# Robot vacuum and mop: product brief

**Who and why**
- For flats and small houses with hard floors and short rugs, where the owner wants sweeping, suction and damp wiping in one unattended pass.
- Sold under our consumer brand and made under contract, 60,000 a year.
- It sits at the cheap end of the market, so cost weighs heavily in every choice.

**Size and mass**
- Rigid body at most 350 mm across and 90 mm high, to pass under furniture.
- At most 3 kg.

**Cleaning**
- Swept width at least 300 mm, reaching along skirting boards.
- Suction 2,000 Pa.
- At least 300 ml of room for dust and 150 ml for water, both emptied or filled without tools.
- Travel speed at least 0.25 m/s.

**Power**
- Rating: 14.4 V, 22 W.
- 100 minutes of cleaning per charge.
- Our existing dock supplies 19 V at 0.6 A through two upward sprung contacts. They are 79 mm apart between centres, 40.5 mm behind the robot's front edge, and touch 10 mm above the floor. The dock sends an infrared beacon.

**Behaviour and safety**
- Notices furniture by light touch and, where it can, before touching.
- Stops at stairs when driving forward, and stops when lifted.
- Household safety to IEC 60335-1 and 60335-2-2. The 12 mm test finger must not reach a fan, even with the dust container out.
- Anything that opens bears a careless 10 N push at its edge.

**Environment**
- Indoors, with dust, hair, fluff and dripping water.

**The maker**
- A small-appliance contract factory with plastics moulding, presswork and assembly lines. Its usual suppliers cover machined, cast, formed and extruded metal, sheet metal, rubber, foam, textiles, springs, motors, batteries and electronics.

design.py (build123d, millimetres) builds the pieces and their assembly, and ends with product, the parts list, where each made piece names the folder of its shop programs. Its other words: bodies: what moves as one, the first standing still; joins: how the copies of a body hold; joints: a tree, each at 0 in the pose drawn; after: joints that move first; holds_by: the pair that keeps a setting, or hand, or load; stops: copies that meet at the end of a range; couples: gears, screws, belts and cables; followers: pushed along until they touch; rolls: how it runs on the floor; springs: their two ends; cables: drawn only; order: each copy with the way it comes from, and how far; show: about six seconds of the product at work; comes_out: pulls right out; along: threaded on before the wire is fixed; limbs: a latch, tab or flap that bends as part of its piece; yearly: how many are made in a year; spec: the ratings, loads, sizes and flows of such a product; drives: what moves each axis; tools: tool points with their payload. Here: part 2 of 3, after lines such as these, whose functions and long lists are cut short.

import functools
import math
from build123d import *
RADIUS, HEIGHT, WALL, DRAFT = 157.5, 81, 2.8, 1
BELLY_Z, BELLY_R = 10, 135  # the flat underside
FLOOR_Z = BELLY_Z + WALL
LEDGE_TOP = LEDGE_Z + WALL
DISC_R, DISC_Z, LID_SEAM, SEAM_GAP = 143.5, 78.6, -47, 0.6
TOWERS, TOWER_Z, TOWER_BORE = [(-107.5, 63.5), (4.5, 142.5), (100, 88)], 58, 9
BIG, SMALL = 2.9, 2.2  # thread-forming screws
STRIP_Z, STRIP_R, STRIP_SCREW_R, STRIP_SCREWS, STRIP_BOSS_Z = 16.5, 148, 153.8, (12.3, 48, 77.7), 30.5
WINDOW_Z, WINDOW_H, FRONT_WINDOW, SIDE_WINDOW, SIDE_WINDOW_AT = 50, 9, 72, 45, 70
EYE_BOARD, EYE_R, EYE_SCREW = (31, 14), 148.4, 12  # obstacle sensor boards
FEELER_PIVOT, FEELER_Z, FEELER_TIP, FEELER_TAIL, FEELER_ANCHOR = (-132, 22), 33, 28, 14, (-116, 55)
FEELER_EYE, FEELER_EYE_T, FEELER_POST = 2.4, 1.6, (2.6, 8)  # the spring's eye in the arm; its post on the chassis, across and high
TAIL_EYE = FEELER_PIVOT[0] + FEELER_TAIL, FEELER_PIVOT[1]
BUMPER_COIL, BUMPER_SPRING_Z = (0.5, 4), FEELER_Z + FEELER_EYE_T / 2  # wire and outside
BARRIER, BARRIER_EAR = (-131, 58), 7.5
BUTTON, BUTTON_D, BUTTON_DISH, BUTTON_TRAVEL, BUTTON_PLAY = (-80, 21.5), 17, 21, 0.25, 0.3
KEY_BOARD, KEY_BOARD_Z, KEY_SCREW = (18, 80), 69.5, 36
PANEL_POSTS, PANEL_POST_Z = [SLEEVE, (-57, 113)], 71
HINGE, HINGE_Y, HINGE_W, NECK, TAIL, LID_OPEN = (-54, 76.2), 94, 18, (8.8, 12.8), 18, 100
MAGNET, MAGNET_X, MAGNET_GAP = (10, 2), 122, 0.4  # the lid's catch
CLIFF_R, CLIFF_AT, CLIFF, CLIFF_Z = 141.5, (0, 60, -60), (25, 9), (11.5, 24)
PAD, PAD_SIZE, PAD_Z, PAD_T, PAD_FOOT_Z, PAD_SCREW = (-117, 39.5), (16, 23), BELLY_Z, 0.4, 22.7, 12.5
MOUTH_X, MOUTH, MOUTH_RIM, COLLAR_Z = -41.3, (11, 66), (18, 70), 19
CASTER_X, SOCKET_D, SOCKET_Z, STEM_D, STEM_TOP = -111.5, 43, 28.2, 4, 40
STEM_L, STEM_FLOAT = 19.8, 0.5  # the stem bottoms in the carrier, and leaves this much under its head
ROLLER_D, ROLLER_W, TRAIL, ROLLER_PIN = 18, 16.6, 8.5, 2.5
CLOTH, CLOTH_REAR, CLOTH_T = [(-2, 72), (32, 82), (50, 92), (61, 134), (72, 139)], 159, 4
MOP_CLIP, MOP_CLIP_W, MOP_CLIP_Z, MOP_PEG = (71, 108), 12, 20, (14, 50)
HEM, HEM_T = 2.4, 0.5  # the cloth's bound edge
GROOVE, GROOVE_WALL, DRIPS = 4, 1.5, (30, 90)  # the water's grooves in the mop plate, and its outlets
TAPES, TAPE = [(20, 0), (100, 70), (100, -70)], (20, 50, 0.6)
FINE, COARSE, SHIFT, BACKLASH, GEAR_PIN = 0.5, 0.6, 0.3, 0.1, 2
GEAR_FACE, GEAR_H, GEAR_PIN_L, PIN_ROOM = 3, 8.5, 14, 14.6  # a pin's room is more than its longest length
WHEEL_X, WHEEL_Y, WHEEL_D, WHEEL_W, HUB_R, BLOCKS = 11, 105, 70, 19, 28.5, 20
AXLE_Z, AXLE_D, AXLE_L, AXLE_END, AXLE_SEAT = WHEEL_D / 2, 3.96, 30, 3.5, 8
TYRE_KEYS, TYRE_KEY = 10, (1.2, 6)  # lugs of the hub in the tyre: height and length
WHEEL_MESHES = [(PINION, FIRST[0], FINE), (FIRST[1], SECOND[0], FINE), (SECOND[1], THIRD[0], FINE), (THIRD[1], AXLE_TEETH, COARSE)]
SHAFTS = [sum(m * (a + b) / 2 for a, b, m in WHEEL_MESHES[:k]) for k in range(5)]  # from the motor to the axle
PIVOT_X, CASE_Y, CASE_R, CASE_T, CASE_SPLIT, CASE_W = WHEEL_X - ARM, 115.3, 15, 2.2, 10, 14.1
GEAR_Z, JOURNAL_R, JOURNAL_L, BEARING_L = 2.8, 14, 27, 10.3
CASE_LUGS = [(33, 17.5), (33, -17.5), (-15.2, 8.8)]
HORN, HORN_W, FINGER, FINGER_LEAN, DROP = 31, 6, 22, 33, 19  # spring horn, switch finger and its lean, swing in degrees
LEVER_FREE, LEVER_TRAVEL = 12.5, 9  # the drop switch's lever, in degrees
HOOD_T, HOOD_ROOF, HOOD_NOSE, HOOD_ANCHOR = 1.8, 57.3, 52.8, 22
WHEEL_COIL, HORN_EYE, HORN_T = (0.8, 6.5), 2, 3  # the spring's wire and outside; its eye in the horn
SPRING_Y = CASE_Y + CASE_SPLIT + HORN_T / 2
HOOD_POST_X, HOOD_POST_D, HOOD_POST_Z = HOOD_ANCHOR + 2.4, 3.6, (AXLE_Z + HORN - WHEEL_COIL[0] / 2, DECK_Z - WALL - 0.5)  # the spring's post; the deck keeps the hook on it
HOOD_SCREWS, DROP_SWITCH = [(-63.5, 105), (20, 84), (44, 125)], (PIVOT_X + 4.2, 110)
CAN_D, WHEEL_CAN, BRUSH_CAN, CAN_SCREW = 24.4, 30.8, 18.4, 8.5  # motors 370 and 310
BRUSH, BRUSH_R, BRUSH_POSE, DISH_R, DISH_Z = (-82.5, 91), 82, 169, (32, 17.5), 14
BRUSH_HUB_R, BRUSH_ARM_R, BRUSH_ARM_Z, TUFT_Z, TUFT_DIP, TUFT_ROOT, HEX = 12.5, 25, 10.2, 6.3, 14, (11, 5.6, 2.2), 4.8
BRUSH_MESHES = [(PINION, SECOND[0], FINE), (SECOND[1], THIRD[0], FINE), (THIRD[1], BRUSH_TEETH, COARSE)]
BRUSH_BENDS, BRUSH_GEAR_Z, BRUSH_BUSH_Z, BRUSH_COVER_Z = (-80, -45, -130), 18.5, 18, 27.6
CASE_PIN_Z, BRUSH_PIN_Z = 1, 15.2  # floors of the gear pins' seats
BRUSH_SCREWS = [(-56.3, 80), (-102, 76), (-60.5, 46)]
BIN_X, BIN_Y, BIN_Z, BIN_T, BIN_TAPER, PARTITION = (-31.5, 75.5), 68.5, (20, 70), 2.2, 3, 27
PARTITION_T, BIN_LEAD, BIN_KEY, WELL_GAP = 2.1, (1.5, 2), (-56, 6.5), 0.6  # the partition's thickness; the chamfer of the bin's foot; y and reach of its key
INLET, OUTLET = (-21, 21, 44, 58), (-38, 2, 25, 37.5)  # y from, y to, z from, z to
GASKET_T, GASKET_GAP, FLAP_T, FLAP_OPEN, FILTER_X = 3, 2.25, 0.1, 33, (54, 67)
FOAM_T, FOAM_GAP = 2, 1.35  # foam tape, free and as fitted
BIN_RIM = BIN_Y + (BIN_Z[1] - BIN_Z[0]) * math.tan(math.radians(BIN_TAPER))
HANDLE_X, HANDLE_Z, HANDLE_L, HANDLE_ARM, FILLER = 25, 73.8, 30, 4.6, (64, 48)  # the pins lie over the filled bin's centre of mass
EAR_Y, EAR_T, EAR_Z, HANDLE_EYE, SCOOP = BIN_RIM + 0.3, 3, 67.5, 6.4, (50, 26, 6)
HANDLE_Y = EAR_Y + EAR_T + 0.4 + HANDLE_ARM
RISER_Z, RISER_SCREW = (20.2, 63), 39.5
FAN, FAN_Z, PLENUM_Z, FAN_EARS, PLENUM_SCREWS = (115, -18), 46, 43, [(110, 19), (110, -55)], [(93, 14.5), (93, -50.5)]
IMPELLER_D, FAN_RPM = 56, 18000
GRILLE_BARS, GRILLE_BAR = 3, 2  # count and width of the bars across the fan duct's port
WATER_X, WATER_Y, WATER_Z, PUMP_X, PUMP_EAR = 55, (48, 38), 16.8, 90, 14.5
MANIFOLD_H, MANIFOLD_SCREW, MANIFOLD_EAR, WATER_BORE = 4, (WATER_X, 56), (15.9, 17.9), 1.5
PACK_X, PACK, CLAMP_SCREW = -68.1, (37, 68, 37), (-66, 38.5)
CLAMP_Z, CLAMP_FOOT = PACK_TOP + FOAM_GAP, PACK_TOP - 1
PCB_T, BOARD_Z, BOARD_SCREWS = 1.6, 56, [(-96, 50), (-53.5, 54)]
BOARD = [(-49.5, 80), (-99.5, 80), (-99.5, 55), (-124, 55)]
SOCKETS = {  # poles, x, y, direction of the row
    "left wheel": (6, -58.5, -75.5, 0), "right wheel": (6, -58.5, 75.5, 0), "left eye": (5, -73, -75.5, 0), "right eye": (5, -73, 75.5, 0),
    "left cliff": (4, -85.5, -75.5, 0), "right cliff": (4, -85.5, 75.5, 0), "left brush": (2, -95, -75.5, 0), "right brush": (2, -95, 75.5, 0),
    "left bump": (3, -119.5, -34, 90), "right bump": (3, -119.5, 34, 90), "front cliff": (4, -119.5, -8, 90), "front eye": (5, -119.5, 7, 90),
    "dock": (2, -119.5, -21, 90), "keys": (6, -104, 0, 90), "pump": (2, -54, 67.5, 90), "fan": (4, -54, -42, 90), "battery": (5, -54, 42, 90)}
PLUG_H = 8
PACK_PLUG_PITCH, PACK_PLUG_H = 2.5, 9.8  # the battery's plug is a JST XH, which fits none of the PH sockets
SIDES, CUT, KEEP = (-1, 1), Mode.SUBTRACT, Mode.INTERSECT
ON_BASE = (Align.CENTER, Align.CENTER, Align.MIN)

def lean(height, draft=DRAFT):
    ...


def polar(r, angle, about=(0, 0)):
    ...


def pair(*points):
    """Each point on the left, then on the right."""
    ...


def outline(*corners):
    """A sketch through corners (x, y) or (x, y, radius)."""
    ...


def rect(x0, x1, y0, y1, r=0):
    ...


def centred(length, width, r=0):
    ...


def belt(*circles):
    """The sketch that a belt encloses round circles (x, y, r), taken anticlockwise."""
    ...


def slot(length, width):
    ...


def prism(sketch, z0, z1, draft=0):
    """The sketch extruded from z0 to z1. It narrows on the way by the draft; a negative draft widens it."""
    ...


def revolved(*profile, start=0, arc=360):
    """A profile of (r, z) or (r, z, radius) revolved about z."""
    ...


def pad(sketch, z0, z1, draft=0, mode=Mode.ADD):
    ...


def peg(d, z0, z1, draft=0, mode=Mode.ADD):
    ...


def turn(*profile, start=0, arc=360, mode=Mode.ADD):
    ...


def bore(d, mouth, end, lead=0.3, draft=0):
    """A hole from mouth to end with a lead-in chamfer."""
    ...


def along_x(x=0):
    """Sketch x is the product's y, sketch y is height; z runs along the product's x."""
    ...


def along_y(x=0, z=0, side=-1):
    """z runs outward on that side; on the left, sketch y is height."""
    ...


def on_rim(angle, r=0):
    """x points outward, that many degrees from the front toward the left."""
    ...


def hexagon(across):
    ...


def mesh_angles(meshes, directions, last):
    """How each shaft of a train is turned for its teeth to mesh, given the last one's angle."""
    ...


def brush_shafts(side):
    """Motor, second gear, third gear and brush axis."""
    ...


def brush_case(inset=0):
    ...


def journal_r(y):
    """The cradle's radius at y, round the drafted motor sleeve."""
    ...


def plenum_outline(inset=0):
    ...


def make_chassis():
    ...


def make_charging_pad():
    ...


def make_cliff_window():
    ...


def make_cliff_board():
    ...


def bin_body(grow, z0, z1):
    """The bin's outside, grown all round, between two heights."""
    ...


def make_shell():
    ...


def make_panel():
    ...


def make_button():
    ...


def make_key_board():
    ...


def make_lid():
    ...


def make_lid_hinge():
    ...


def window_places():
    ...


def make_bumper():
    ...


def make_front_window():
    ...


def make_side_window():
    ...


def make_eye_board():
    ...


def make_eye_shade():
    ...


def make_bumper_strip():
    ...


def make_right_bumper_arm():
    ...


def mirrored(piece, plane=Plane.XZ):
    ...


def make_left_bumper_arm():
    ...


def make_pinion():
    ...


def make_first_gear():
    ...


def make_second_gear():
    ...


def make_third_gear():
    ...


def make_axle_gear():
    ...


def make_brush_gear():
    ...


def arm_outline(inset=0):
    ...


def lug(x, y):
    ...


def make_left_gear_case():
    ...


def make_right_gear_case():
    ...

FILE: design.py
@functools.cache
def make_left_gear_cover():
    inside = CASE_W - CASE_T
    with BuildPart() as cover:
        pad(arm_outline(0.1), CASE_SPLIT, CASE_W, DRAFT)
        fillet(cover.edges().group_by(Axis.Z)[-1], 1)
        for x, y in CASE_LUGS:
            pad(lug(x, y), CASE_SPLIT, CASE_SPLIT + 2.2)
        pad(outline((-8, 11), (HORN_W / 2, 11), (HORN_W / 2, HORN + 3, 2.5), (-HORN_W / 2, HORN + 3, 2.5)), CASE_SPLIT, CASE_SPLIT + HORN_T)  # spring horn
        pad(arm_outline(1.75), CASE_SPLIT, CASE_SPLIT - 1.2)  # lip into the case
        pad(arm_outline(2.7), CASE_SPLIT - 1.2, inside, 0.55, CUT)
        with Locations(*[(x, 0) for x in SHAFTS[1:4]]):
            peg(4.4, inside - 0.4, CASE_PIN_Z + PIN_ROOM + 0.9, DRAFT)  # its cap keeps the pin in
            bore(GEAR_PIN + 0.06, inside - 0.4, CASE_PIN_Z + PIN_ROOM, 0.2)
        with Locations(*CASE_LUGS):
            peg(2.5, CASE_SPLIT, CASE_W, mode=CUT)
        with Locations((0, HORN)):
            peg(HORN_EYE, CASE_SPLIT, CASE_W, mode=CUT)
    return cover.part


def make_right_gear_cover():
    return mirrored(make_left_gear_cover())


def axle_profile():
    r, end, step = AXLE_D / 2, AXLE_END / 2, AXLE_L - AXLE_SEAT
    return [(0, 0), (r - 0.3, 0), (r, 0.3), (r, step), (end, step + 0.4), (end, AXLE_L - 0.3), (end - 0.3, AXLE_L), (0, AXLE_L)]


def make_axle():
    with BuildPart() as axle:  # runs in sintered bushes of 4 mm; both ends are knurled, and the thin one, 3.7 over its knurl, passes the bushes
        turn(*axle_profile())
    return axle.part


def tyre_keys(grow, draft):
    """From the middle to each face in turn, so that they hold the tyre both round and across."""
    high, length = TYRE_KEY
    key = rect(HUB_R - 1.5, HUB_R + high + grow, -length / 2 - grow, length / 2 + grow)
    return [prism(key, WHEEL_W / 2, k % 2 * WHEEL_W, draft).moved(Rot(Z=360 / TYRE_KEYS * k)) for k in range(TYRE_KEYS)]


def hub_drum(inset):
    r = HUB_R - inset
    return revolved((0, 0), (r - lean(WHEEL_W / 2, 0.6), 0), (r, WHEEL_W / 2), (r - lean(WHEEL_W / 2, 0.6), WHEEL_W), (0, WHEEL_W))


def make_wheel_hub():
    with BuildPart() as hub:
        add(hub_drum(0))
        add(tyre_keys(0, 0.6))
        peg(2 * HUB_R - 6, 3, WHEEL_W + 1, -0.55, CUT)
        peg(8.4, 2, 9.1, DRAFT)
        with PolarLocations(0, 6):
            pad(rect(3, HUB_R - 1.5, -1, 1), 2, 8.5, DRAFT)
        bore(AXLE_D - 0.06, 1.1 + AXLE_SEAT, 1.1)
    return hub.part


def make_tyre():
    r, groove, step, edges = WHEEL_D / 2, WHEEL_D / 2 - 1.5, 360 / BLOCKS, []
    for at in (k * step for k in range(BLOCKS)):
        corners = [polar(r, at - 5.6), polar(r, at + 5.6), polar(groove, at + 6.2), polar(groove, at + step - 6.2), polar(r, at + step - 5.6)]
        edges += [Edge.make_three_point_arc(corners[0], polar(r, at), corners[1]), *(Edge.make_line(a, b) for a, b in zip(corners[1:], corners[2:]))]
    with BuildPart() as tyre:
        pad(Face(Wire(edges)), WHEEL_W / 2, WHEEL_W, DRAFT)
        with Locations(Rot(Z=step / 2)):  # the second row is staggered
            pad(Face(Wire(edges)), WHEEL_W / 2, 0, DRAFT)
        add(hub_drum(0.65), mode=CUT)  # stretched over the hub
        add(tyre_keys(0.02, -0.6), mode=CUT)
        with PolarLocations(0, 3 * BLOCKS, start_angle=step / 6):  # fine ribbing on the outer shoulder
            pad(rect(groove - 1.9, groove - 0.5, -0.6, 0.6), WHEEL_W - 0.3, WHEEL_W, mode=CUT)
    return tyre.part


def make_encoder_disc():
    with BuildPart() as disc:
        peg(15.4, 0, 1)
        peg(4.4, 1, 3.8)
        for k in range(8):
            turn((6.5, 0.5), (7.5, 0.5), (7.5, 3.6), (6.5, 3.6), start=45 * k, arc=22.5)
        bore(1.94, 3.8, 0, 0.2)
    return disc.part


@functools.cache
def hood_body(t):
    """The right hood's outer body (t = 0) or its room."""
    foot = AXLE_Z - t
    with BuildPart() as body:
        pad(rect(-35, 56, 89.2 + t, 118.8 - t), foot, 80, DRAFT)
        with Locations(along_y(WHEEL_X - 0.5, 32.3, 1)):
            peg(2 * (40.8 - t), 80, 130, mode=KEEP)
        pad(rect(-30.3 + t, 33.8 - t, 108 + t, 136.4 - t), foot, HOOD_ROOF - t, DRAFT)
        pad(rect(HOOD_ANCHOR + t, 33.8 - t - lean(HOOD_ROOF - AXLE_Z - 2), 112 + t, 134 - t), HOOD_ROOF - 2 - t, HOOD_POST_Z[0] - t, DRAFT)
        pad(rect(-58.5 + t, -15, 89.2 + t, 114.9 - t), foot, HOOD_NOSE - t, DRAFT)
    return body.part


@functools.cache
def make_right_hood():
    with BuildPart() as hood:
        add(hood_body(0))
        for (x, y), (dx, dy) in zip(HOOD_SCREWS, ((5, 0), (0, 5), (0, -6))):
            pad(belt((x, y, 3.6), (x + dx, y + dy, 3.6)), AXLE_Z, AXLE_Z + 2.4)
        add(hood_body(HOOD_T), mode=CUT)
        pad(rect(WHEEL_X - 1.2, WHEEL_X + 1.2, 119, 135.3), HOOD_ROOF - 1, AXLE_Z + CASE_R - 0.05, 0.6)  # the arm's top stop
        with Locations(along_y(PIVOT_X, AXLE_Z, 1)):
            turn((0, 85), (journal_r(85), 85), (journal_r(116), 116), (0, 116), mode=CUT)
        pad(rect(-32, -24, 114.6, 132.8), AXLE_Z - 1, AXLE_Z + CASE_R + 1.5, DRAFT, CUT)
        with Locations(*[(DROP_SWITCH[0], DROP_SWITCH[1] + s * 3.25) for s in SIDES]):
            turn((0, HOOD_NOSE - 1), (0.95, HOOD_NOSE - 1), (0.95, HOOD_NOSE + 2.6), (0.7, HOOD_NOSE + 2.9), (0, HOOD_NOSE + 2.9))
        with Locations((HOOD_POST_X, SPRING_Y)):  # the spring's post
            peg(HOOD_POST_D, *HOOD_POST_Z, DRAFT)
        with Locations(*HOOD_SCREWS):
            peg(3.4, AXLE_Z, AXLE_Z + 3, mode=CUT)
    return hood.part


def make_left_hood():
    return mirrored(make_right_hood())


# ---------------------------------------------------------------- side brushes and caster

def brush_motor_screws(side):
    motor = brush_shafts(side)[0]
    return [polar(CAN_SCREW, side * BRUSH_BENDS[2] + a, motor) for a in (90, -90)]


@functools.cache
def make_right_brush_cover():
    z, top, (motor, second, third, brush) = BRUSH_COVER_Z, BRUSH_COVER_Z + CASE_T, brush_shafts(1)
    with BuildPart() as cover:
        pad(brush_case(), z, top)
        for (x, y), (dx, dy) in zip(BRUSH_SCREWS, ((-7, -1), (7, 1), (-6, 4))):
            pad(belt((x, y, 3), (x + dx, y + dy, 3)), z, top)
        pad(brush_case(1.65), z, z - 1.2)  # lip into the chassis
        pad(brush_case(2.7), z, z - 1.2, mode=CUT)
        with Locations(third):  # a cap keeps this pin in, and the motor's can the other
            peg(4.4, top, top + 1)
        with Locations(second, third):
            peg(4.4, z, z - 0.4)
            bore(GEAR_PIN + 0.06, z - 0.4, BRUSH_PIN_Z + PIN_ROOM, 0.2)
        with Locations(brush):
            peg(8.4, top, top + 1.6)
            peg(7.2, z, z - 0.4)
            bore(5.15, z - 0.4, top + 0.2)
        with Locations(motor):
            bore(6.5, top, z)
        with Locations(*brush_motor_screws(1), *BRUSH_SCREWS):
            peg(2.5, z, top, mode=CUT)
    return cover.part


def make_left_brush_cover():
    return mirrored(make_right_brush_cover())


def tuft_place(k):
    """The mouth of an arm's socket; z runs out along the bristles."""
    return Rot(Z=120 * k) * Pos(BRUSH_ARM_R, 0, TUFT_Z) * Rot(Y=TUFT_DIP) * along_x()


def tuft_channel():
    """The seat of a tuft's root, open on top."""
    w, h = TUFT_ROOT[1] / 2 + 0.06, TUFT_ROOT[2] / 2 + 0.04
    channel = prism(outline((-w, -h, h - 0.1), (w, -h, h - 0.1), (w + 0.08, 5), (-w - 0.08, 5)), 0.5, -TUFT_ROOT[0] - 1).moved(tuft_place(0))
    return channel.intersect(prism(rect(BRUSH_ARM_R - TUFT_ROOT[0] - 0.1, 30, -5, 5), 4, DISH_Z, -DRAFT))


def make_brush_hub():
    r, top = BRUSH_HUB_R, DISH_Z - 1.2
    with BuildPart() as hub:
        turn((0, 3.6), (2.9, 3.6), (3.3, 4), (3.9, 4), (4.3, 3.6), (8.5, 3.6, 5), (r, 7.5, 3), (r + 0.05, BRUSH_ARM_Z), (r - 0.05, top), (0, top))
        with PolarLocations(0, 3):
            pad(rect(9.3, BRUSH_ARM_R, -3.9, 3.9), BRUSH_ARM_Z, 4.1, 2)
        with Locations(*[Rot(Z=120 * k + a) for k in range(3) for a in (36, 48, 60, 72, 84)]):  # grip ribs
            pad(outline((r - 1, -1.1), (r + 0.5, -0.3), (r + 0.5, 0.3), (r - 1, 1.1)), BRUSH_ARM_Z, 8.4)
        turn((4.5, top), (4.6, 5.6), (7.8, 5.6), (r - 1.9, 8.4), (r - 1.7, top), mode=CUT)
        pad(hexagon(HEX - 0.25), top, 6.2, 0.55, CUT)  # stretches over the shaft
        with PolarLocations(0, 3):
            add(tuft_channel(), mode=CUT)
    return hub.part


def make_tuft():
    """Straight when free, it would reach 9 below the floor; it is drawn as the floor bends it."""
    dip = math.radians(TUFT_DIP)
    length = (BRUSH_R - BRUSH_ARM_R) / math.cos(dip) - 2
    lift = length * math.tan(dip) - TUFT_Z / math.cos(dip) + 1.03
    with BuildPart() as tuft:
        pad(slot(*TUFT_ROOT[1:]), 0.5, -TUFT_ROOT[0])
        for y, count in ((-0.46, 6), (0.46, 5)):  # bunches of bristles, fanning out
            for k in range(count):
                across = k - (count - 1) / 2
                add(Solid.make_loft([Wire.make_circle(0.4 + 0.12 * f, Plane((across * (0.84 + 0.9 * f), y + lift * f * f * (3 - f) / 2, 0.3 + (length - 0.3) * f), x_dir=(1, 0, 0))) for f in (0, 0.25, 0.5, 0.75, 1)]))
    return tuft.part


def carrier_bowl(t):
    return revolved((0, 4 + t), (11 - 0.4 * t, 4 + t, 8 - t), (19.6 - t, 12.2 + 0.4 * t, 6 - t), (19.8 - t, 20.8 + t), (0, 20.8 + t))


@functools.cache
def roller_pocket(t):
    with BuildPart() as pocket:
        pad(rect(-1.5 - t, 26, -8.8 - t, 8.8 + t, 2 + t), 0, ROLLER_D + 1 + t, DRAFT)
        for y0, y1 in ((11 - t, 24), (-24, t - 11)):  # the axle's ends lie open
            pad(rect(TRAIL - 3 - t, TRAIL + 3 + t, y0, y1), 0, 11.5 + t, DRAFT)
    return pocket.part


def make_caster_carrier():
    with BuildPart() as carrier:
        add(carrier_bowl(0))
        add(carrier_bowl(1.8).cut(roller_pocket(1.8)), mode=CUT)
        peg(7.8, SOCKET_Z - 0.1, 5, -0.6)
        add(roller_pocket(0), mode=CUT)
        bore(STEM_D - 0.06, SOCKET_Z - 0.1, STEM_TOP + STEM_FLOAT - STEM_L)
        with Locations(along_y(TRAIL, ROLLER_D / 2)):
            peg(ROLLER_PIN - 0.05, -14, 14, mode=CUT)
    return carrier.part


def make_caster_roller():
    r, half, hole = ROLLER_D / 2, ROLLER_W / 2, ROLLER_PIN / 2 + 0.1
    with BuildPart() as roller:
        with BuildSketch(Plane.XZ):
            with BuildLine():
                ThreePointArc((r - 1.6, -half), (r, 0), (r - 1.6, half))
                Polyline((r - 1.6, half), (hole, half), (hole, -half), (r - 1.6, -half))
            make_face()
        revolve(axis=Axis.Z)
        for s in SIDES:
            turn((2.8, s * half), (2.95, s * 1), (5.75, s * 1), (5.9, s * half), mode=CUT)
    return roller.part


def make_caster_stem():
    with BuildPart() as stem:  # knurled where the carrier grips it
        turn((0, -STEM_L), (STEM_D / 2 - 0.3, -STEM_L), (STEM_D / 2, 0.3 - STEM_L), (STEM_D / 2, 0), (3.5, 0), (3.5, 1.5, 0.4), (0, 1.5))
    return stem.part


# ---------------------------------------------------------------- air, bin and water

def bin_face(end, port, away=0):
    """On the bin's front (0) or rear (1) wall at the middle of a port; z points out of the bin."""
    way, y, z = 2 * end - 1, (port[0] + port[1]) / 2, (port[2] + port[3]) / 2
    return Pos(BIN_X[end] + way * lean(z - BIN_Z[0], BIN_TAPER), y, z) * Rot(Z=90 - way * 90) * Rot(Y=BIN_TAPER) * along_x(away)


def port_prism(port, x0, x1):
    return prism(rect(*port, 3), x0, x1).moved(along_x())


@functools.cache
def riser_body(t):
    foot, top = RISER_Z[0] - t, RISER_Z[1] - t
    front = MOUTH_X - MOUTH[0] / 2 - 1.8 + t
    rear = lambda z: BIN_X[0] - GASKET_GAP - lean(z - BIN_Z[0], BIN_TAPER) - t
    with BuildPart() as body:
        with Locations(along_y()):
            pad(outline((front, foot), (rear(foot), foot), (rear(top), top), (front + 0.5, top, 9 - t)), -40, 40)
        with Locations(along_x()):
            wide, narrow = MOUTH[1] / 2 + 1.8 - t, INLET[1] + 6 - t
            pad(outline((-wide, foot), (wide, foot), (narrow, top + 1), (-narrow, top + 1)), -60, -20, mode=KEEP)
    return body.part


def make_riser():
    with BuildPart() as riser:
        add(riser_body(0))
        with Locations((MOUTH_X, 0)):
            pad(slot(2 * RISER_SCREW + 7, 7).moved(Rot(Z=90)), RISER_Z[0], RISER_Z[0] + 2)
        add(riser_body(1.8), mode=CUT)
        add(port_prism(INLET, -39, -30), mode=CUT)
        with Locations(*pair((MOUTH_X, RISER_SCREW))):
            peg(2.5, RISER_Z[0], RISER_Z[0] + 2, mode=CUT)
    return riser.part


def gasket(port):
    wide, high = port[1] - port[0], port[3] - port[2]
    with BuildPart() as frame:  # soft polyurethane foam, 10 kPa at its quarter of squeeze, faced with a slick film
        pad(centred(wide + 7, high + 7, 5), 0, GASKET_T)
        pad(centred(wide, high, 3), 0, GASKET_T, mode=CUT)
    return frame.part


def make_inlet_gasket():
    return gasket(INLET)


def make_outlet_gasket():
    return gasket(OUTLET)


def plenum_body(t):
    return prism(plenum_outline(t), COLLAR_Z, PLENUM_Z - t, BIN_TAPER)


def grille():
    """Upright bars that part the fan duct's port evenly, and keep fingers from the impeller while the bin is out."""
    pitch = (OUTLET[1] - OUTLET[0] + GRILLE_BAR) / (GRILLE_BARS + 1)
    edges = [OUTLET[0] + k * pitch for k in range(1, GRILLE_BARS + 1)]
    return [prism(rect(BIN_X[1], FAN[0], y - GRILLE_BAR, y), COLLAR_Z, PLENUM_Z) for y in edges]


def make_fan_duct():
    with BuildPart() as duct:
        add(plenum_body(0))
        pad(belt(*[(*p, 3.2) for p in PLENUM_SCREWS]), COLLAR_Z, COLLAR_Z + 2)
        add(plenum_body(2), mode=CUT)
        add(port_prism(OUTLET, 70, 84).cut(*grille()), mode=CUT)
        with Locations(FAN):
            bore(28, PLENUM_Z, PLENUM_Z - 3)
        with Locations(*PLENUM_SCREWS):
            peg(2.5, COLLAR_Z, COLLAR_Z + 2, mode=CUT)
    return duct.part


def make_fan_mount():
    with BuildPart() as mount:
        turn((12.5, -2.5), (13.6, -2.5), (14.05, -2), (14.05, 0), (17.5, 0), (17.5, FAN_Z - PLENUM_Z + 0.5), (12.5, FAN_Z - PLENUM_Z + 0.5))
    return mount.part


def make_fan_duct_gasket():
    with BuildPart() as frame:
        pad(plenum_outline(-0.6), 0, FOAM_T)
        pad(plenum_outline(2.6), 0, FOAM_T, mode=CUT)
    return frame.part


def dust_room(grow, z0, z1):
    """The dust chamber's inside, grown all round."""
    return bin_body(grow - BIN_T, z0, z1).intersect(prism(rect(-60, 100, -90, PARTITION - PARTITION_T / 2 + grow), z0 - 1, z1 + 1))


def tank_room(grow, z0, z1):
    return bin_body(grow - BIN_T, z0, z1).intersect(prism(rect(-60, 100, PARTITION + PARTITION_T / 2 - grow, 90), z0 - 1, z1 + 1))


def make_bin():
    low, top = BIN_Z
    floor = low + BIN_T
    with BuildPart() as box:
        pad(rect(-60, 100, PARTITION - PARTITION_T / 2, PARTITION + PARTITION_T / 2), top, floor - 0.5, -0.55)
        for x, reach in ((FILTER_X[0] - 1.9, 5.5), (FILTER_X[1] + 0.1, 12)):  # guides of the filter; the wide one stops its key if it comes back to front
            pad(rect(x, x + 1.8, -80, -BIN_Y + reach), floor - 0.5, top - 5, 0.55)
            pad(rect(x, x + 1.8, PARTITION - 5, PARTITION), floor - 0.5, top - 5, 0.55)
            pad(rect(x + 0.1, x + 1.7, -BIN_Y, PARTITION), floor - 0.5, floor + 3)
        add(bin_body(-BIN_T / 2, low, top + 1), mode=KEEP)
        outside = bin_body(0, low, top)
        outside = outside.chamfer(*BIN_LEAD, outside.edges().group_by(Axis.Z)[0], outside.faces().sort_by(Axis.Z)[0])  # it leads the bin past the gaskets
        add(outside.cut(bin_body(-BIN_T, floor, top + 1)))
        x = BIN_X[1] + BIN_KEY[1]  # the key: turned round, the bin stops in the well's mouth
        key = prism(outline((BIN_X[1] - 1.6, low + 0.5), (x - 1.5, low + 0.5), (x, low + 2.5), (x + 0.5, top), (BIN_X[1] + 1.5, top)), -2, 2).moved(along_y())
        add(key.intersect(prism(rect(60, 90, -0.65, 0.65), low, top, -0.55)).solid().moved(Pos(Y=BIN_KEY[0])))
        g = lean(top - low, BIN_TAPER) - BIN_T + 0.6  # lead-in for the cover's seal
        pad(rect(BIN_X[0] - g, BIN_X[1] + g, -BIN_Y - g, PARTITION - PARTITION_T / 2 + 0.6, 7 + g), top, top - 1.5, 30, CUT)
        for side in SIDES:  # the handle's ears stand outside the rim, so that the tank's seam runs all round
            pad(rect(HANDLE_X - 4, HANDLE_X + 4, *sorted((side * (BIN_RIM - 1), side * (EAR_Y + EAR_T)))), top, EAR_Z)
            pad(rect(HANDLE_X - 4, HANDLE_X + 4, *sorted((side * EAR_Y, side * (EAR_Y + EAR_T)))), top, HANDLE_Z + 3.2, 0.55)
        with Locations(along_y(HANDLE_X, HANDLE_Z)):
            peg(2.2, -80, 80, mode=CUT)
        add(port_prism(INLET, -40, -25), mode=CUT)
        add(port_prism(OUTLET, 73, 85), mode=CUT)
        with Locations((WATER_X, WATER_Y[0])):
            bore(8, floor, low)
    return box.part


def bin_top(y0, y1):
    """The plate that lies on the bin's rim, from y0 to y1."""
    g = lean(BIN_Z[1] - BIN_Z[0], BIN_TAPER)
    with BuildPart() as plate:
        pad(rect(BIN_X[0] - g, BIN_X[1] + g, -BIN_Y - g, BIN_Y + g, 7 + g), BIN_Z[1], BIN_Z[1] + 2)
        pad(rect(-60, 100, y0, y1), BIN_Z[1], BIN_Z[1] + 2, mode=KEEP)
    return plate.part


def make_bin_cover():
    top = BIN_Z[1]
    with BuildPart() as cover:
        add(dust_room(-FOAM_GAP, top - 3, top))
        pad(rect(BIN_X[0] + 2.6, BIN_X[1] - 2.6, -BIN_Y + 2.6, PARTITION - 3.5, 4.4), top - 3, top, mode=CUT)
        pad(rect(FILTER_X[0] + 1, FILTER_X[0] + 2.4, -BIN_Y + 2, PARTITION - 3), top - 3, top)  # closes the gap over the filter
        add(bin_top(-90, PARTITION - 1.2))
        with Locations((HANDLE_X, 0)):  # finger scoop, which reaches under the handle's bar
            pad(centred(SCOOP[0] + 3, SCOOP[1] + 3, 9.5), top, top - SCOOP[2], 15)
            pad(centred(*SCOOP[:2], 8), top + 2, top + 2 - SCOOP[2], 15, CUT)
        pad(rect(HANDLE_X + 8, HANDLE_X + HANDLE_L, -HANDLE_Y, -BIN_Y, 2), top, top + 2)  # thumb tab
    return cover.part


def make_bin_seal():
    with BuildPart() as seal:
        add(dust_room(FOAM_T - FOAM_GAP, BIN_Z[1] - 3, BIN_Z[1]))
        fillet(seal.faces().sort_by(Axis.Y)[-1].edges().sort_by(SortBy.LENGTH)[:2], FOAM_T)
        add(dust_room(-FOAM_GAP, BIN_Z[1] - 4, BIN_Z[1] + 1), mode=CUT)
    return seal.part


def make_tank_lid():
    top = BIN_Z[1]
    with BuildPart() as lid:
        add(tank_room(0, top - 2, top))  # the lip is welded all round in a shear joint, and drawn as welded
        pad(rect(BIN_X[0] + 1.4, BIN_X[1] - 1.4, PARTITION + 2.7, BIN_Y - 1.4, 5.6), top - 2, top, mode=CUT)
        add(bin_top(PARTITION - 0.4, 90))
        with Locations(along_x()):  # lead-in for the cover
            pad(outline((PARTITION - 0.4, top + 0.8), (PARTITION + 0.6, top + 2), (PARTITION - 0.4, top + 2)), -40, 90, mode=CUT)
        with Locations(FILLER):
            bore(12, top + 2, top)
    return lid.part


def make_fill_plug():
    with BuildPart() as plug:
        turn((0, 0), (4.4, 0), (4.5, -4), (5.5, -4), (6.25, -2.8), (6.25, 0), (8, 0), (8, 1.6, 0.6), (0, 1.6))
        pad(centred(5, 14, 2).moved(Pos(Y=7)), 0, 1.6)  # pull tab
        peg(1, 0, 1.6, mode=CUT)  # lets air in as the water goes
    return plug.part


def make_bin_handle():
    outer, inner, grip, t = HANDLE_Y, HANDLE_Y - HANDLE_ARM, HANDLE_L - 9.5, HANDLE_Z - BIN_Z[1] - 2
    with BuildPart() as handle:  # its arms lie outside the bin's ears, so that the cover lifts between them
        pad(outline((0, -outer), (HANDLE_L, -outer, 8), (HANDLE_L, outer, 8), (0, outer), (0, inner), (grip, inner, 4), (grip, -inner, 4), (0, -inner)), -t, t)
        for side in SIDES:
            with Locations(along_y(side=side)):
                peg(HANDLE_EYE, inner, outer)
                bore(1.99, outer, inner, 0.2)  # the pin holds by its knurl
    return handle.part


def filter_outline(inset):
    low, top = BIN_Z[0] + BIN_T, BIN_Z[1] - 3
    left = lambda z: BIN_T - BIN_Y - lean(z - BIN_Z[0], BIN_TAPER) + 0.1 + inset
    return outline((left(low), low + inset), (PARTITION - 1.6 - inset, low + inset), (PARTITION - 1.2 - inset, top - inset), (left(top), top - inset))


def make_filter_frame():
    depth = FILTER_X[1] - FILTER_X[0]
    with BuildPart() as frame:
        pad(filter_outline(FOAM_GAP), 0, depth, 0.55)
        pad(filter_outline(FOAM_GAP + 2), 1.6, depth + 1, -0.55, CUT)
        for y in (-61, -34.5, -8):
            pad(rect(y, y + 23.5, 26.5, 62.5, 2), 0, 1.6, mode=CUT)
        pad(rect(17.8, 19.2, 26, 64), 0, -2)  # key
        pad(rect(-46, -22, 63.2, 65), 0, -10, 0.6)  # pull tab
    return frame.part


def make_filter_seal():
    with BuildPart() as seal:
        pad(filter_outline(FOAM_GAP - FOAM_T), 0, 6, 0.55)
        pad(filter_outline(FOAM_GAP), 0, 6, 0.55, CUT)
    return seal.part


def make_mesh():
    with BuildPart() as mesh:
        pad(filter_outline(FOAM_GAP + 2.05), 1.6, 2)
    return mesh.part


def make_pleated_filter():
    folds, low, top = 28, 2, FILTER_X[1] - FILTER_X[0]
    zigzag = [(-72 + 100 * k / (2 * folds), low if k % 2 else top - 2.5) for k in range(2 * folds + 1)]
    with BuildPart() as pleats:
        with Locations(along_y()):
            pad(outline(*zigzag, *[(y, z + 2.5) for y, z in zigzag[::-1]]), -70, -20)
        pad(filter_outline(FOAM_GAP + 1.95), low, top, -0.55, KEEP)
    return pleats.part


def make_inlet_flap():
    with BuildPart() as flap:
        pad(rect(INLET[0] - 2, INLET[1] + 2, -9, 13, 2), 0, FLAP_T)
    return flap.part

def make_manifold():
    """A spigot up into the tank's valve, one down to the mop, and a barb for each hose."""
    half, length = MANIFOLD_H / 2, 9.6
    spigots = [Pos(WATER_X, WATER_Y[0], WATER_Z), Pos(WATER_X, WATER_Y[1], WATER_Z) * FLIP]
    with BuildPart() as manifold:
        pad(rect(WATER_X - 2.4, WATER_X + 2.4, WATER_Y[1] - 2.6, WATER_Y[0] + 2.6, 1), WATER_Z - half, WATER_Z + half)
        pad(belt((WATER_X, WATER_Y[0] + 1, 2), (*MANIFOLD_SCREW, 3)), *MANIFOLD_EAR)
        with Locations(*spigots):
            turn((0, 0), (2.05, 0), (1.95, length - 1), (1.7, length), (0, length))
        with Locations(*[spigot * along_x() for spigot in spigots]):
            turn((0, 0), (1.75, 0), (1.75, length - 2), (1.95, length - 2), (1.72, length), (0, length))
            peg(WATER_BORE + 0.1, -1.2, length, -0.55, CUT)
        with Locations(*spigots):
            peg(WATER_BORE, 0, length, -0.55, CUT)
        with Locations(MANIFOLD_SCREW):
            peg(2.5, *MANIFOLD_EAR, mode=CUT)
    return manifold.part


# ---------------------------------------------------------------- mop

def mop_outline(inset, rear):
    right = [(x + inset, y - inset) for x, y in CLOTH]
    if inset:
        right[-2:] = [(CLOTH[-2][0] + inset - 2, rear - 19), (CLOTH[-1][0] + inset - 3, rear - 18)]
    points = [(x, -y) for x, y in right[::-1]] + right
    face = Face(Wire([*(Edge.make_line(a, b) for a, b in zip(points, points[1:])), Edge.make_three_point_arc(points[-1], (rear, 0), points[0])]))
    for (x, y), r in zip(right, (5, 25, 18, 5)):
        face = face.fillet_2d(r, [face.vertices().sort_by_distance((x, side * y, 0))[0] for side in SIDES])
    return face


def make_cloth():
    with BuildPart() as cloth:  # as the robot presses it; its pile stands 1 higher when free
        pad(mop_outline(0, CLOTH_REAR), 0, CLOTH_T)
    return cloth.part


def make_binding():
    edge = mop_outline(0, CLOTH_REAR).outer_wire()
    with BuildPart() as hem:  # folded round the cloth's edge, above the pile
        pad(Face(edge.offset_2d(HEM_T)), CLOTH_T / 2, CLOTH_T + HEM_T)
        pad(Face(edge), 0, CLOTH_T, mode=CUT)
        pad(Face(edge.offset_2d(-HEM)), 0, CLOTH_T + 1, mode=CUT)
    return hem.part


def water_grooves(grow):
    """From the spigot to the middle, then forked twice, so that the way to each outlet is equally long."""
    half, fork, (first, second, third) = GROOVE / 2 + grow, sum(DRIPS) / 2, (WATER_X + k * (GROOVE + GROOVE_WALL) for k in range(3))
    runs = [(first, first, 0, WATER_Y[1]), (first, second, 0, 0), (second, second, -fork, fork)]
    runs += [run for s in SIDES for run in ((second, third, s * fork, s * fork), (third, third, *sorted(s * y for y in DRIPS)))]
    return Sketch() + [rect(x0 - half, x1 + half, y0 - half, y1 + half) for x0, x1, y0, y1 in runs] + rect(first - half - 1.5, first + half + 0.6, WATER_Y[1] - half - 1.5, WATER_Y[1] + half + 1.5)


def make_mop_plate():
    low, top, half = CLOTH_T, CLOTH_T + WALL, MOP_CLIP_W / 2
    section = outline((0.1, top), (1.4, top), (1.55, MOP_CLIP_Z - 0.05), (2.3, MOP_CLIP_Z + 0.55), (2.3, MOP_CLIP_Z + 1.2), (1.1, MOP_CLIP_Z + 3.6), (0.3, MOP_CLIP_Z + 3.6))
    clip = prism(section, -half, half).moved(along_x()).intersect(prism(centred(MOP_CLIP_W, 12), top, MOP_CLIP_Z + 4, 3))
    with BuildPart() as plate:
        pad(mop_outline(3, 143), low, BELLY_Z, DRAFT)
        pad(mop_outline(5, 141), top, BELLY_Z + 1, -DRAFT, CUT)
        pad(water_grooves(GROOVE_WALL).face(), top - 1, BELLY_Z, DRAFT)
        pad(water_grooves(0).face(), top - 0.6, BELLY_Z + 1, -DRAFT, CUT)
        with Locations(*pair(*[(WATER_X + 2 * (GROOVE + GROOVE_WALL), y) for y in DRIPS])):
            peg(1.6, low, top, mode=CUT)
        for x, end in ((32, 75), (84, 112), (116, 76)):
            pad(rect(x, x + 1.5, -end, end), top - 1, BELLY_Z, DRAFT)
        with Locations(*pair(MOP_PEG)):
            turn((1.2, top - 1), (2.55, top - 1), (2.45, FLOOR_Z + 0.4), (1.9, FLOOR_Z + 1), (1.3, FLOOR_Z + 1))
        for side in SIDES:  # clips with a ramp each way, and a window under the barb
            with Locations(Pos(MOP_CLIP[0], side * MOP_CLIP[1]) * Rot(Z=90 - side * 90)):
                add(clip)
                pad(rect(-half, half, 1.4, 4), low, top, mode=CUT)
        with Locations(*TAPES):
            pad(centred(TAPE[0] + 1, TAPE[1] + 1), low, low + 2 * TAPE[2], mode=CUT)
    return plate.part


def make_tape():
    with BuildPart() as tape:
        Box(*TAPE, align=ON_BASE)
    return tape.part


# ---------------------------------------------------------------- battery and main board

def make_battery_clamp():
    x, y = CLAMP_SCREW
    with BuildPart() as clamp:
        pad(rect(x - 12, x + 12, -y - 4.5, y + 4.5, 8), CLAMP_Z, CLAMP_Z + 2.4)
        with Locations(*pair(CLAMP_SCREW)):  # the screws' heads lie sunk, clear of the board
            peg(7.8, CLAMP_Z, CLAMP_FOOT, DRAFT)
            peg(4.7, CLAMP_FOOT + 2, CLAMP_Z + 3, -DRAFT, CUT)
            peg(2.5, CLAMP_FOOT, CLAMP_Z, mode=CUT)
    return clamp.part


def make_battery_pad():
    with BuildPart() as cushion:
        pad(centred(12, 50), 0, -FOAM_T)
    return cushion.part


def board_corners():
    return [(x, y, 2) for x, y in BOARD] + [(x, -y, 2) for x, y in BOARD[::-1]]


def make_main_board():
    with BuildPart() as board:
        pad(outline(*board_corners()), 0, PCB_T)
        with Locations(*pair(*BOARD_SCREWS)):
            peg(2.7, 0, PCB_T, mode=CUT)
    return board.part


# ---------------------------------------------------------------- bought parts

def pan_screw(d, length, head, high, tip):
    with BuildPart() as screw:
        turn((0, -length), (tip[0], -length), (d / 2, tip[1] - length), (d / 2, 0), (head / 2, 0), (head / 2, 0.55 * high), (0.32 * head, high), (0, high))
        with PolarLocations(0, 2, angular_range=180):  # cross recess
            pad(centred(0.55 * head, 0.13 * head), 0.4 * high, high, mode=CUT)
    return screw.part


def tapping_screw(d, length):
    return pan_screw(d, length, 1.9 * d, 0.83 * d, (0.1 * d, 0.8 * d))


def ring(inner, outer, length):
    with BuildPart() as tube:
        turn((inner / 2, 0), (outer / 2, 0), (outer / 2, length), (inner / 2, length))
    return tube.part


def dowel(d, length):
    with BuildPart() as pin:
        Cylinder(d / 2, length, align=ON_BASE)
        chamfer(pin.edges().filter_by(GeomType.CIRCLE), 0.1 * d)
    return pin.part


def motor_can(length, thread, rear_shaft):
    with BuildPart() as can:
        turn((0, 1.5), (3.2, 1.5), (3.2, 0), (CAN_D / 2, 0, 0.6), (CAN_D / 2, -length, 0.4), (0, -length))
        peg(2.04, 1.5, -length if rear_shaft else 2 - length, mode=CUT)
        with Locations((0, -CAN_SCREW), (0, CAN_SCREW)):
            peg(thread, 0, -3.5, mode=CUT)
        with Locations((0, -9), (0, 9)):  # terminals
            pad(centred(2, 0.5), -length, -length - 2.5)
    return can.part


def motor_shaft(length):
    """2 mm, knurled to 2.04 where the pinion sits."""
    with BuildPart() as shaft:
        turn((0, 0), (0.8, 0), (1, 0.2), (1, length - 4.1), (1.02, length - 4), (1.02, length - 0.2), (0.8, length), (0, length))
    return shaft.part


def make_encoder():
    with BuildPart() as encoder:
        peg(23, 0, -1)
        peg(5.5, 0, -1, mode=CUT)
        with Locations((0, -9), (0, 9)):
            pad(centred(2.1, 0.6), 0, -1, mode=CUT)
        for x0, x1 in ((3.2, 5.8), (8.2, 10.8)):  # the light barrier's two cheeks
            pad(rect(x0, x1, -1.5, 1.5), -1, -4.8)
        pad(rect(-11, -8.3, -4.5, 4.5), -1, -5)  # plug
    return encoder.part


def make_blower():
    r = IMPELLER_D / 2
    with BuildPart() as case:
        pad(belt((0, 0, r + 3), (3, 1, r + 5)), 0, 15)
        pad(rect(r - 14, r + 7, 0, r + 8), 0, 15)
        pad(belt(*[(x - FAN[0], y - FAN[1], 4) for x, y in FAN_EARS]), 0, 2.4)
        turn((0, 15), (19, 15), (18.5, 25, 2), (0, 25))
        pad(belt((0, 0, r + 1.5), (3, 1, r + 3.5)), 1.5, 13.5, mode=CUT)
        pad(rect(r - 12.5, r + 5.5, 0, r + 9), 1.5, 13.5, mode=CUT)
        peg(25, 0, 2, mode=CUT)
        peg(3.06, 13, 23, mode=CUT)
        with Locations(*[(x - FAN[0], y - FAN[1]) for x, y in FAN_EARS]):
            peg(3.4, 0, 3, mode=CUT)
    return case.part


def make_impeller():
    with BuildPart() as wheel:
        peg(IMPELLER_D, 12, 13)
        turn((12.5, 2), (IMPELLER_D / 2, 2), (IMPELLER_D / 2, 3), (12.5, 3))
        peg(3, 12, 22.8)
        turn((0, 7), (2.5, 7), (6, 12), (0, 12))
        with PolarLocations(0, 9):
            pad(outline((13, 0), (21, 4.5), (24.9, 12.3), (24.1, 12.6), (20.3, 5.1), (12.8, 0.9)), 3, 12)
    return wheel.part


def make_pump():
    low = FLOOR_Z - WATER_Z
    with BuildPart() as pump:
        pad(rect(0, 14, -10, 10, 2), low + 0.2, low + 14)
        pad(belt((7, -PUMP_EAR, 3), (7, PUMP_EAR, 3)), COLLAR_Z - WATER_Z, COLLAR_Z - WATER_Z + 2)
        with Locations(Pos(14, 0, low + 7.5) * along_x()):
            pad(slot(15.4, 12), 0, 19)
        with Locations(*[Pos(Y=s * (WATER_Y[0] - WATER_Y[1]) / 2) * along_x() for s in SIDES]):
            peg(3.2, 1, -6)
            peg(1.8, 6, -6, mode=CUT)
        pad(rect(4, 10, -6.5, 6.5), -2, 3, mode=CUT)  # the diaphragm's chamber
        with Locations(*pair((7, PUMP_EAR))):
            peg(2.5, 0, 6, mode=CUT)
    return pump.part


def make_magnet():
    with BuildPart() as disc:
        peg(MAGNET[0], 0, MAGNET[1])
        chamfer(disc.edges().filter_by(GeomType.CIRCLE), 0.2)
    return disc.part


def make_valve():
    with BuildPart() as valve:  # a grommet in the tank's floor, drawn as the spigot holds it open; only its lip grips
        turn((2.9, -1), (4.8, -1), (4.8, 0), (4.15, 0), (4.15, BIN_T), (5.5, BIN_T), (5.5, BIN_T + 1.2), (3.2, BIN_T + 1.2), (2.6, 5), (1.8, 5), (1.8, 3.8), (2.3, 3), (2.3, 0))
    return valve.part


def make_battery():
    with BuildPart() as pack:
        with Locations(Pos(Z=PACK[2] / 2) * along_y()):
            pad(centred(PACK[0], PACK[2], 9), -PACK[1] / 2, PACK[1] / 2)
    return pack.part


def make_light_barrier():
    with BuildPart() as barrier:
        pad(centred(5, 12), 0, 10)
        pad(centred(6, 3.6), 2.6, 10, mode=CUT)
        pad(belt((0, 0, 2.4), (BARRIER_EAR, 0, 2.8)), 0, 1.8)
        with Locations((BARRIER_EAR, 0)):
            peg(2.5, 0, 2, mode=CUT)
    return barrier.part


def make_drop_switch():
    with BuildPart() as case:
        pad(rect(-6.4, 6.4, -1.5, 5), -2.9, 2.9)
        with Locations((-3.25, 0), (3.25, 0)):
            peg(2, -3, 3, mode=CUT)
        with Locations((-5.4, 5.3)):
            peg(1.3, -1.7, 1.7, mode=CUT)
        with GridLocations(5.08, 1, 3, 1):
            pad(rect(-0.25, 0.25, -5, -1.5), -0.6, 0.6)
    return case.part


def make_drop_lever():
    with BuildPart() as lever:
        with Locations(Pos(-5.4, 5.3) * Rot(Z=LEVER_FREE)):
            peg(1.2, -1.6, 1.6)
            pad(rect(0, 13.5, -0.15, 0.15), -1.6, 1.6)
    return lever.part


def make_key_switch():
    with BuildPart() as body:
        pad(centred(6, 6), 0, 3.5)
        with GridLocations(7.4, 4.5, 2, 2):
            pad(centred(1.6, 0.7), 0, 0.3)
        peg(3.6, 2.7 - BUTTON_TRAVEL, 4, mode=CUT)
    return body.part


def make_key_plunger():
    with BuildPart() as plunger:
        peg(3.5, 2.7, 5)
    return plunger.part


def plug(poles):
    """A JST PH top-entry socket with its keyed plug."""
    with BuildPart() as body:
        pad(centred(2 * poles + 1.9, 4.5), 0, 6)
        pad(centred(2 * poles + 1.7, 3.2), 6, PLUG_H)
        pad(rect(1 - poles, poles - 1, 1.7, 3), 2, 6, mode=CUT)  # the key's window
    return body.part


def make_battery_plug():
    """A JST XH top-entry socket with its keyed plug."""
    row = PACK_PLUG_PITCH * (SOCKETS["battery"][0] - 1)
    with BuildPart() as body:
        pad(centred(row + 4.9, 5.75), 0, 7)
        pad(centred(row + 4.8, 4.1), 7, PACK_PLUG_H)
        with Locations((-row / 2, 0), (row / 2, 0)):  # the keys' slots
            pad(rect(-0.75, 0.75, 2.1, 3), 3, 7, mode=CUT)
    return body.part


# ---------------------------------------------------------------- places

UP, DOWN, FLIP, HANDS = [0, 0, 1], [0, 0, -1], Rot(X=180), {-1: "Left", 1: "Right"}
WHEEL_TURNS = mesh_angles(WHEEL_MESHES, [0] * 4, 0)
BOARD_TOP = BOARD_Z + PCB_T


def hook_end(wire, outer, eye, thick):
    """How far from the middle of an eye, toward the spring, a hook ends that bears on the eye's two edges."""
    inner = outer / 2 - wire
    return eye / 2 + math.sqrt(inner ** 2 - (thick / 2) ** 2) - outer / 2


# Each spring is hooked in an eye of its arm and over a post; lengths are over the hooks
SPRING_X = PIVOT_X + hook_end(*WHEEL_COIL, HORN_EYE, HORN_T), HOOD_POST_X + HOOD_POST_D / 2 + WHEEL_COIL[0]
TAIL_HOOK = hook_end(*BUMPER_COIL, FEELER_EYE, FEELER_EYE_T)
WHEEL_SPRING = (*WHEEL_COIL, SPRING_X[1] - SPRING_X[0])  # wire, outside, fitted length
BUMPER_SPRING = (*BUMPER_COIL, math.dist(TAIL_EYE, FEELER_ANCHOR) - TAIL_HOOK + FEELER_POST[0] / 2 + BUMPER_COIL[0])


def hooked_spring(wire, outer, length, crossed=0):
    """An extension spring; crossed: the degrees between its hooks."""
    r, first = (outer - wire) / 2, outer - wire / 2
    with BuildPart() as hook:
        with BuildLine(Plane.XZ):
            Line((r, first), (r, outer / 2))
            CenterArc((0, outer / 2), r, 0, -210)
        with BuildSketch(Plane((r, 0, first))):
            Circle(wire / 2 - 0.01)
        sweep()
    with BuildPart() as spring:
        turn((outer / 2 - wire, first), (outer / 2, first), (outer / 2, length - first), (outer / 2 - wire, length - first))
        with Locations(Location(), Pos(Z=length) * Rot(Z=crossed) * FLIP):
            add(hook.part)
    return spring.part


def make_wheel_spring():
    return hooked_spring(*WHEEL_SPRING)


def make_bumper_spring():
    return hooked_spring(*BUMPER_SPRING, crossed=90)


def in_arm(side, shaft=0, z=0):
    """On a shaft of the wheel's gear train, turned to mesh; z runs outward from the case's back."""
    return along_y(PIVOT_X, AXLE_Z, side) * Pos(SHAFTS[shaft], 0, CASE_Y + z) * Rot(Z=WHEEL_TURNS[shaft])


def on_case(side, x=0, y=0, z=0):
    return along_y(PIVOT_X, AXLE_Z, side) * Pos(x, -side * y, CASE_Y + z)


def in_brush(side, shaft, z):
    turns = mesh_angles(BRUSH_MESHES, [side * b + 180 for b in BRUSH_BENDS[::-1]], BRUSH_POSE)
    return Pos(*brush_shafts(side)[shaft], z) * Rot(Z=turns[shaft])


def on_brush_cover(side):
    return Pos(*brush_shafts(side)[0], BRUSH_COVER_Z + CASE_T) * Rot(Z=side * BRUSH_BENDS[2]) * FLIP


def on_hood(side):
    return Plane((DROP_SWITCH[0], side * DROP_SWITCH[1], HOOD_NOSE + 2.9), x_dir=(0, side, 0), z_dir=(0, 0, side)).location


def in_pod(angle, z):
    return on_rim(angle, CLIFF_R) * Rot(Z=90) * Pos(Z=z)


def behind_window(angle):
    return on_rim(angle) * Pos(Z=WINDOW_Z) * along_x(EYE_R - PCB_T)


def bumper_spring_place(side):
    tail, anchor = (Vector(x, side * y, BUMPER_SPRING_Z) for x, y in (TAIL_EYE, FEELER_ANCHOR))
    return Plane(tail, x_dir=UP, z_dir=anchor - tail).offset(TAIL_HOOK).location


def on_board(socket):
    _, x, y, way = SOCKETS[socket]
    return Pos(x, y, BOARD_TOP) * Rot(Z=way)


def sockets(poles):
    return [on_board(name) for name, (n, *_) in SOCKETS.items() if n == poles and name != "battery"]


if __name__ == "__main__":
    big_short, big_long, small_short, small_long = tapping_screw(BIG, 9.5), tapping_screw(BIG, 13), tapping_screw(SMALL, 6.5), tapping_screw(SMALL, 9.5)
    m3, m2, gear_pin, bush, brush_bush = pan_screw(3, 5, 5.6, 2.4, (1.15, 0.35)), pan_screw(2, 5, 4, 1.6, (0.75, 0.25)), dowel(GEAR_PIN, GEAR_PIN_L), ring(4, 8, 4), ring(6, 9, 4)
    pinion, first_gear, second_gear, third_gear, axle_gear, brush_gear = make_pinion(), make_first_gear(), make_second_gear(), make_third_gear(), make_axle_gear(), make_brush_gear()
    axle, wheel_hub, tyre, encoder, encoder_disc, wheel_spring = make_axle(), make_wheel_hub(), make_tyre(), make_encoder(), make_encoder_disc(), make_wheel_spring()
    wheel_can, wheel_rotor, brush_can, brush_rotor = motor_can(WHEEL_CAN, 3, True), motor_shaft(44.8), motor_can(BRUSH_CAN, 2, False), motor_shaft(22.6)
    drop_switch, drop_lever, barrier, bumper_spring, washer = make_drop_switch(), make_drop_lever(), make_light_barrier(), make_bumper_spring(), ring(2.7, 6, 0.5)
    brush_hub, tuft, felt, charging_pad, cliff_window, cliff_board = make_brush_hub(), make_tuft(), ring(6, 13, 1), make_charging_pad(), make_cliff_window(), make_cliff_board()
    side_window, eye_board, eye_shade, lid_hinge, button, key_switch, key_plunger = make_side_window(), make_eye_board(), make_eye_shade(), make_lid_hinge(), make_button(), make_key_switch(), make_key_plunger()
    magnet, hose, tape, handle_pin, plugs = make_magnet(), ring(3, 5, PUMP_X - WATER_X - 5.5), make_tape(), dowel(2, 8), {n: plug(n) for n in range(2, 7)}
    wheel_z = WHEEL_Y - WHEEL_W / 2 - CASE_Y
    assembly = Compound(children=[
        Location() * make_chassis(),  # Chassis-1
        Location() * make_shell(),  # Upper shell-1
        Location() * make_panel(),  # Front panel-1
        Location() * make_lid(),  # Lid-1
        *[along_y(*HINGE) * Pos(Z=-s * HINGE_Y) * lid_hinge for s in SIDES],  # Lid hinge
        *[Pos(MAGNET_X, 0, DISC_Z - MAGNET[1] - k * (MAGNET[1] + MAGNET_GAP)) * magnet for k in (0, 1)],  # Magnet
        *[Pos(*p, DISC_Z) * button for p in pair(BUTTON)],  # Button
        Pos(BUTTON[0], 0, KEY_BOARD_Z - PCB_T) * make_key_board(),  # Button board-1
        *[Pos(*p, KEY_BOARD_Z) * key_switch for p in pair(BUTTON)],  # Tactile switch
        *[Pos(*p, KEY_BOARD_Z) * key_plunger for p in pair(BUTTON)],  # Switch plunger
        *[Pos(*p, KEY_BOARD_Z - PCB_T) * FLIP * small_long for p in pair((BUTTON[0], KEY_SCREW))],  # Button board screw
        *[Pos(*p, PANEL_POST_Z - 2) * FLIP * big_short for p in pair(*PANEL_POSTS)],  # Panel screw
        *[Pos(*p, TOWER_Z - 2) * FLIP * big_long for p in pair(*TOWERS)],  # Shell screw
        Location() * make_bumper(),  # Bumper-1
        Location() * make_bumper_strip(),  # Bumper strip-1
        *[on_rim(s * a, STRIP_SCREW_R) * Pos(Z=STRIP_Z + 2) * FLIP * small_long for s in SIDES for a in STRIP_SCREWS],  # Strip screw
        on_rim(0) * make_front_window(),  # Front window-1
        *[on_rim(-s * SIDE_WINDOW_AT) * side_window for s in SIDES],  # Side window
        *[behind_window(a) * eye_board for a, _ in window_places()],  # Obstacle sensor board
        *[behind_window(a) * Pos(Z=PCB_T) * eye_shade for a, _ in window_places()],  # Sensor shade
        *[behind_window(a) * Pos(X=s * EYE_SCREW) * FLIP * small_short for a, _ in window_places() for s in SIDES],  # Sensor screw
        Pos(FEELER_PIVOT[0], -FEELER_PIVOT[1], FEELER_Z) * make_left_bumper_arm(),  # Left bumper arm-1
        Pos(*FEELER_PIVOT, FEELER_Z) * make_right_bumper_arm(),  # Right bumper arm-1
        *[Pos(*p, FEELER_Z + 3.1) * washer for p in pair(FEELER_PIVOT)],  # Pivot washer
        *[Pos(*p, FEELER_Z + 3.6) * small_short for p in pair(FEELER_PIVOT)],  # Pivot screw
        *[bumper_spring_place(s) * bumper_spring for s in SIDES],  # Bumper spring
        *[Pos(*p, LEDGE_TOP) * barrier for p in pair(BARRIER)],  # Light barrier
        *[Pos(x + BARRIER_EAR, y, LEDGE_TOP + 1.8) * small_short for x, y in pair(BARRIER)],  # Barrier screw
        *[in_pod(a, CLIFF_Z[0] + 0.2) * Rot(Z=half) * cliff_window for a in CLIFF_AT for half in (0, 180)],  # Cliff window
        *[in_pod(a, CLIFF_Z[1] + PCB_T) * FLIP * cliff_board for a in CLIFF_AT],  # Cliff sensor board
        *[Pos(*p, PAD_Z) * charging_pad for p in pair(PAD)],  # Charging pad
        *[Pos(x + s * PAD_SCREW, y, PAD_FOOT_Z + PAD_T) * small_short for x, y in pair(PAD) for s in SIDES],  # Pad screw
        Pos(X=CASTER_X) * make_caster_carrier(),  # Caster carrier-1
        Pos(CASTER_X, 0, STEM_TOP + STEM_FLOAT) * make_caster_stem(),  # Caster stem-1
        along_y(CASTER_X + TRAIL, ROLLER_D / 2) * make_caster_roller(),  # Caster roller-1
        along_y(CASTER_X + TRAIL, ROLLER_D / 2) * Pos(Z=-13) * dowel(ROLLER_PIN, 26),  # Caster axle-1
        on_case(-1) * make_left_gear_case(),  # Left gear case-1
        on_case(1) * make_right_gear_case(),  # Right gear case-1
        on_case(-1) * make_left_gear_cover(),  # Left gear cover-1
        on_case(1) * make_right_gear_cover(),  # Right gear cover-1
        *[on_case(s, *p, CASE_SPLIT + 2.2) * small_long for s in SIDES for p in CASE_LUGS],  # Gear case screw
        *[on_case(s) * wheel_can for s in SIDES],  # Wheel motor
        *[on_case(s, z=-38) * wheel_rotor for s in SIDES],  # Wheel motor shaft
        *[on_case(s, 0, y * CAN_SCREW, CASE_T) * m3 for s in SIDES for y in SIDES],  # Wheel motor screw, thread lock
        *[on_case(s, z=-WHEEL_CAN - 0.6) * encoder for s in SIDES],  # Wheel encoder
        *[on_case(s, z=-38) * encoder_disc for s in SIDES],  # Encoder disc
        *[in_arm(s, 0, GEAR_Z) * pinion for s in SIDES],  # Pinion
        *[in_arm(s, 1, GEAR_Z) * first_gear for s in SIDES],  # First gear
        *[in_arm(s, 2, GEAR_Z + GEAR_H) * FLIP * second_gear for s in SIDES],  # Second gear
        *[in_arm(s, 3, GEAR_Z) * third_gear for s in SIDES],  # Third gear
        *[in_arm(s, 4, GEAR_Z) * axle_gear for s in SIDES],  # Axle gear
        *[in_arm(s, k, CASE_PIN_Z) * gear_pin for s in SIDES for k in (1, 2, 3)],  # Gear pin
        *[in_arm(s, 4, z) * bush for s in SIDES for z in (-BEARING_L, CASE_T - 4)],  # Axle bush
        *[in_arm(s, 4, wheel_z + 1.1) * axle for s in SIDES],  # Axle
        *[in_arm(s, 4, wheel_z) * wheel_hub for s in SIDES],  # Wheel hub
        *[in_arm(s, 4, wheel_z) * tyre for s in SIDES],  # Tyre
        Location() * make_left_hood(),  # Left wheel hood-1
        Location() * make_right_hood(),  # Right wheel hood-1
        *[Pos(*p, AXLE_Z + 2.4) * big_short for p in pair(*HOOD_SCREWS)],  # Hood screw
        *[Pos(0, s * SPRING_Y, AXLE_Z + HORN) * along_x(SPRING_X[0]) * wheel_spring for s in SIDES],  # Wheel spring
        *[on_hood(s) * drop_switch for s in SIDES],  # Drop switch
        *[on_hood(s) * drop_lever for s in SIDES],  # Drop switch lever
        Location() * make_left_brush_cover(),  # Left brush gear cover-1
        Location() * make_right_brush_cover(),  # Right brush gear cover-1
        *[Pos(*p, BRUSH_COVER_Z + CASE_T) * small_long for p in pair(*BRUSH_SCREWS)],  # Brush cover screw
        *[on_brush_cover(s) * brush_can for s in SIDES],  # Brush motor
        *[on_brush_cover(s) * Pos(Z=-16.2) * brush_rotor for s in SIDES],  # Brush motor shaft
        *[on_brush_cover(s) * Pos(0, y * CAN_SCREW, CASE_T) * m2 for s in SIDES for y in SIDES],  # Brush motor screw, thread lock
        *[in_brush(s, 0, BRUSH_COVER_Z - 4.2) * pinion for s in SIDES],  # Pinion
        *[in_brush(s, 1, BRUSH_GEAR_Z + GEAR_H) * FLIP * second_gear for s in SIDES],  # Second gear
        *[in_brush(s, 2, BRUSH_GEAR_Z) * third_gear for s in SIDES],  # Third gear
        *[in_brush(s, k, BRUSH_PIN_Z) * gear_pin for s in SIDES for k in (1, 2)],  # Gear pin
        *[in_brush(s, 3, 0) * brush_gear for s in SIDES],  # Brush gear
        *[Pos(*p, BRUSH_BUSH_Z) * brush_bush for p in pair(BRUSH)],  # Brush bush
        *[in_brush(s, 3, DISH_Z - 1.1) * felt for s in SIDES],  # Felt washer
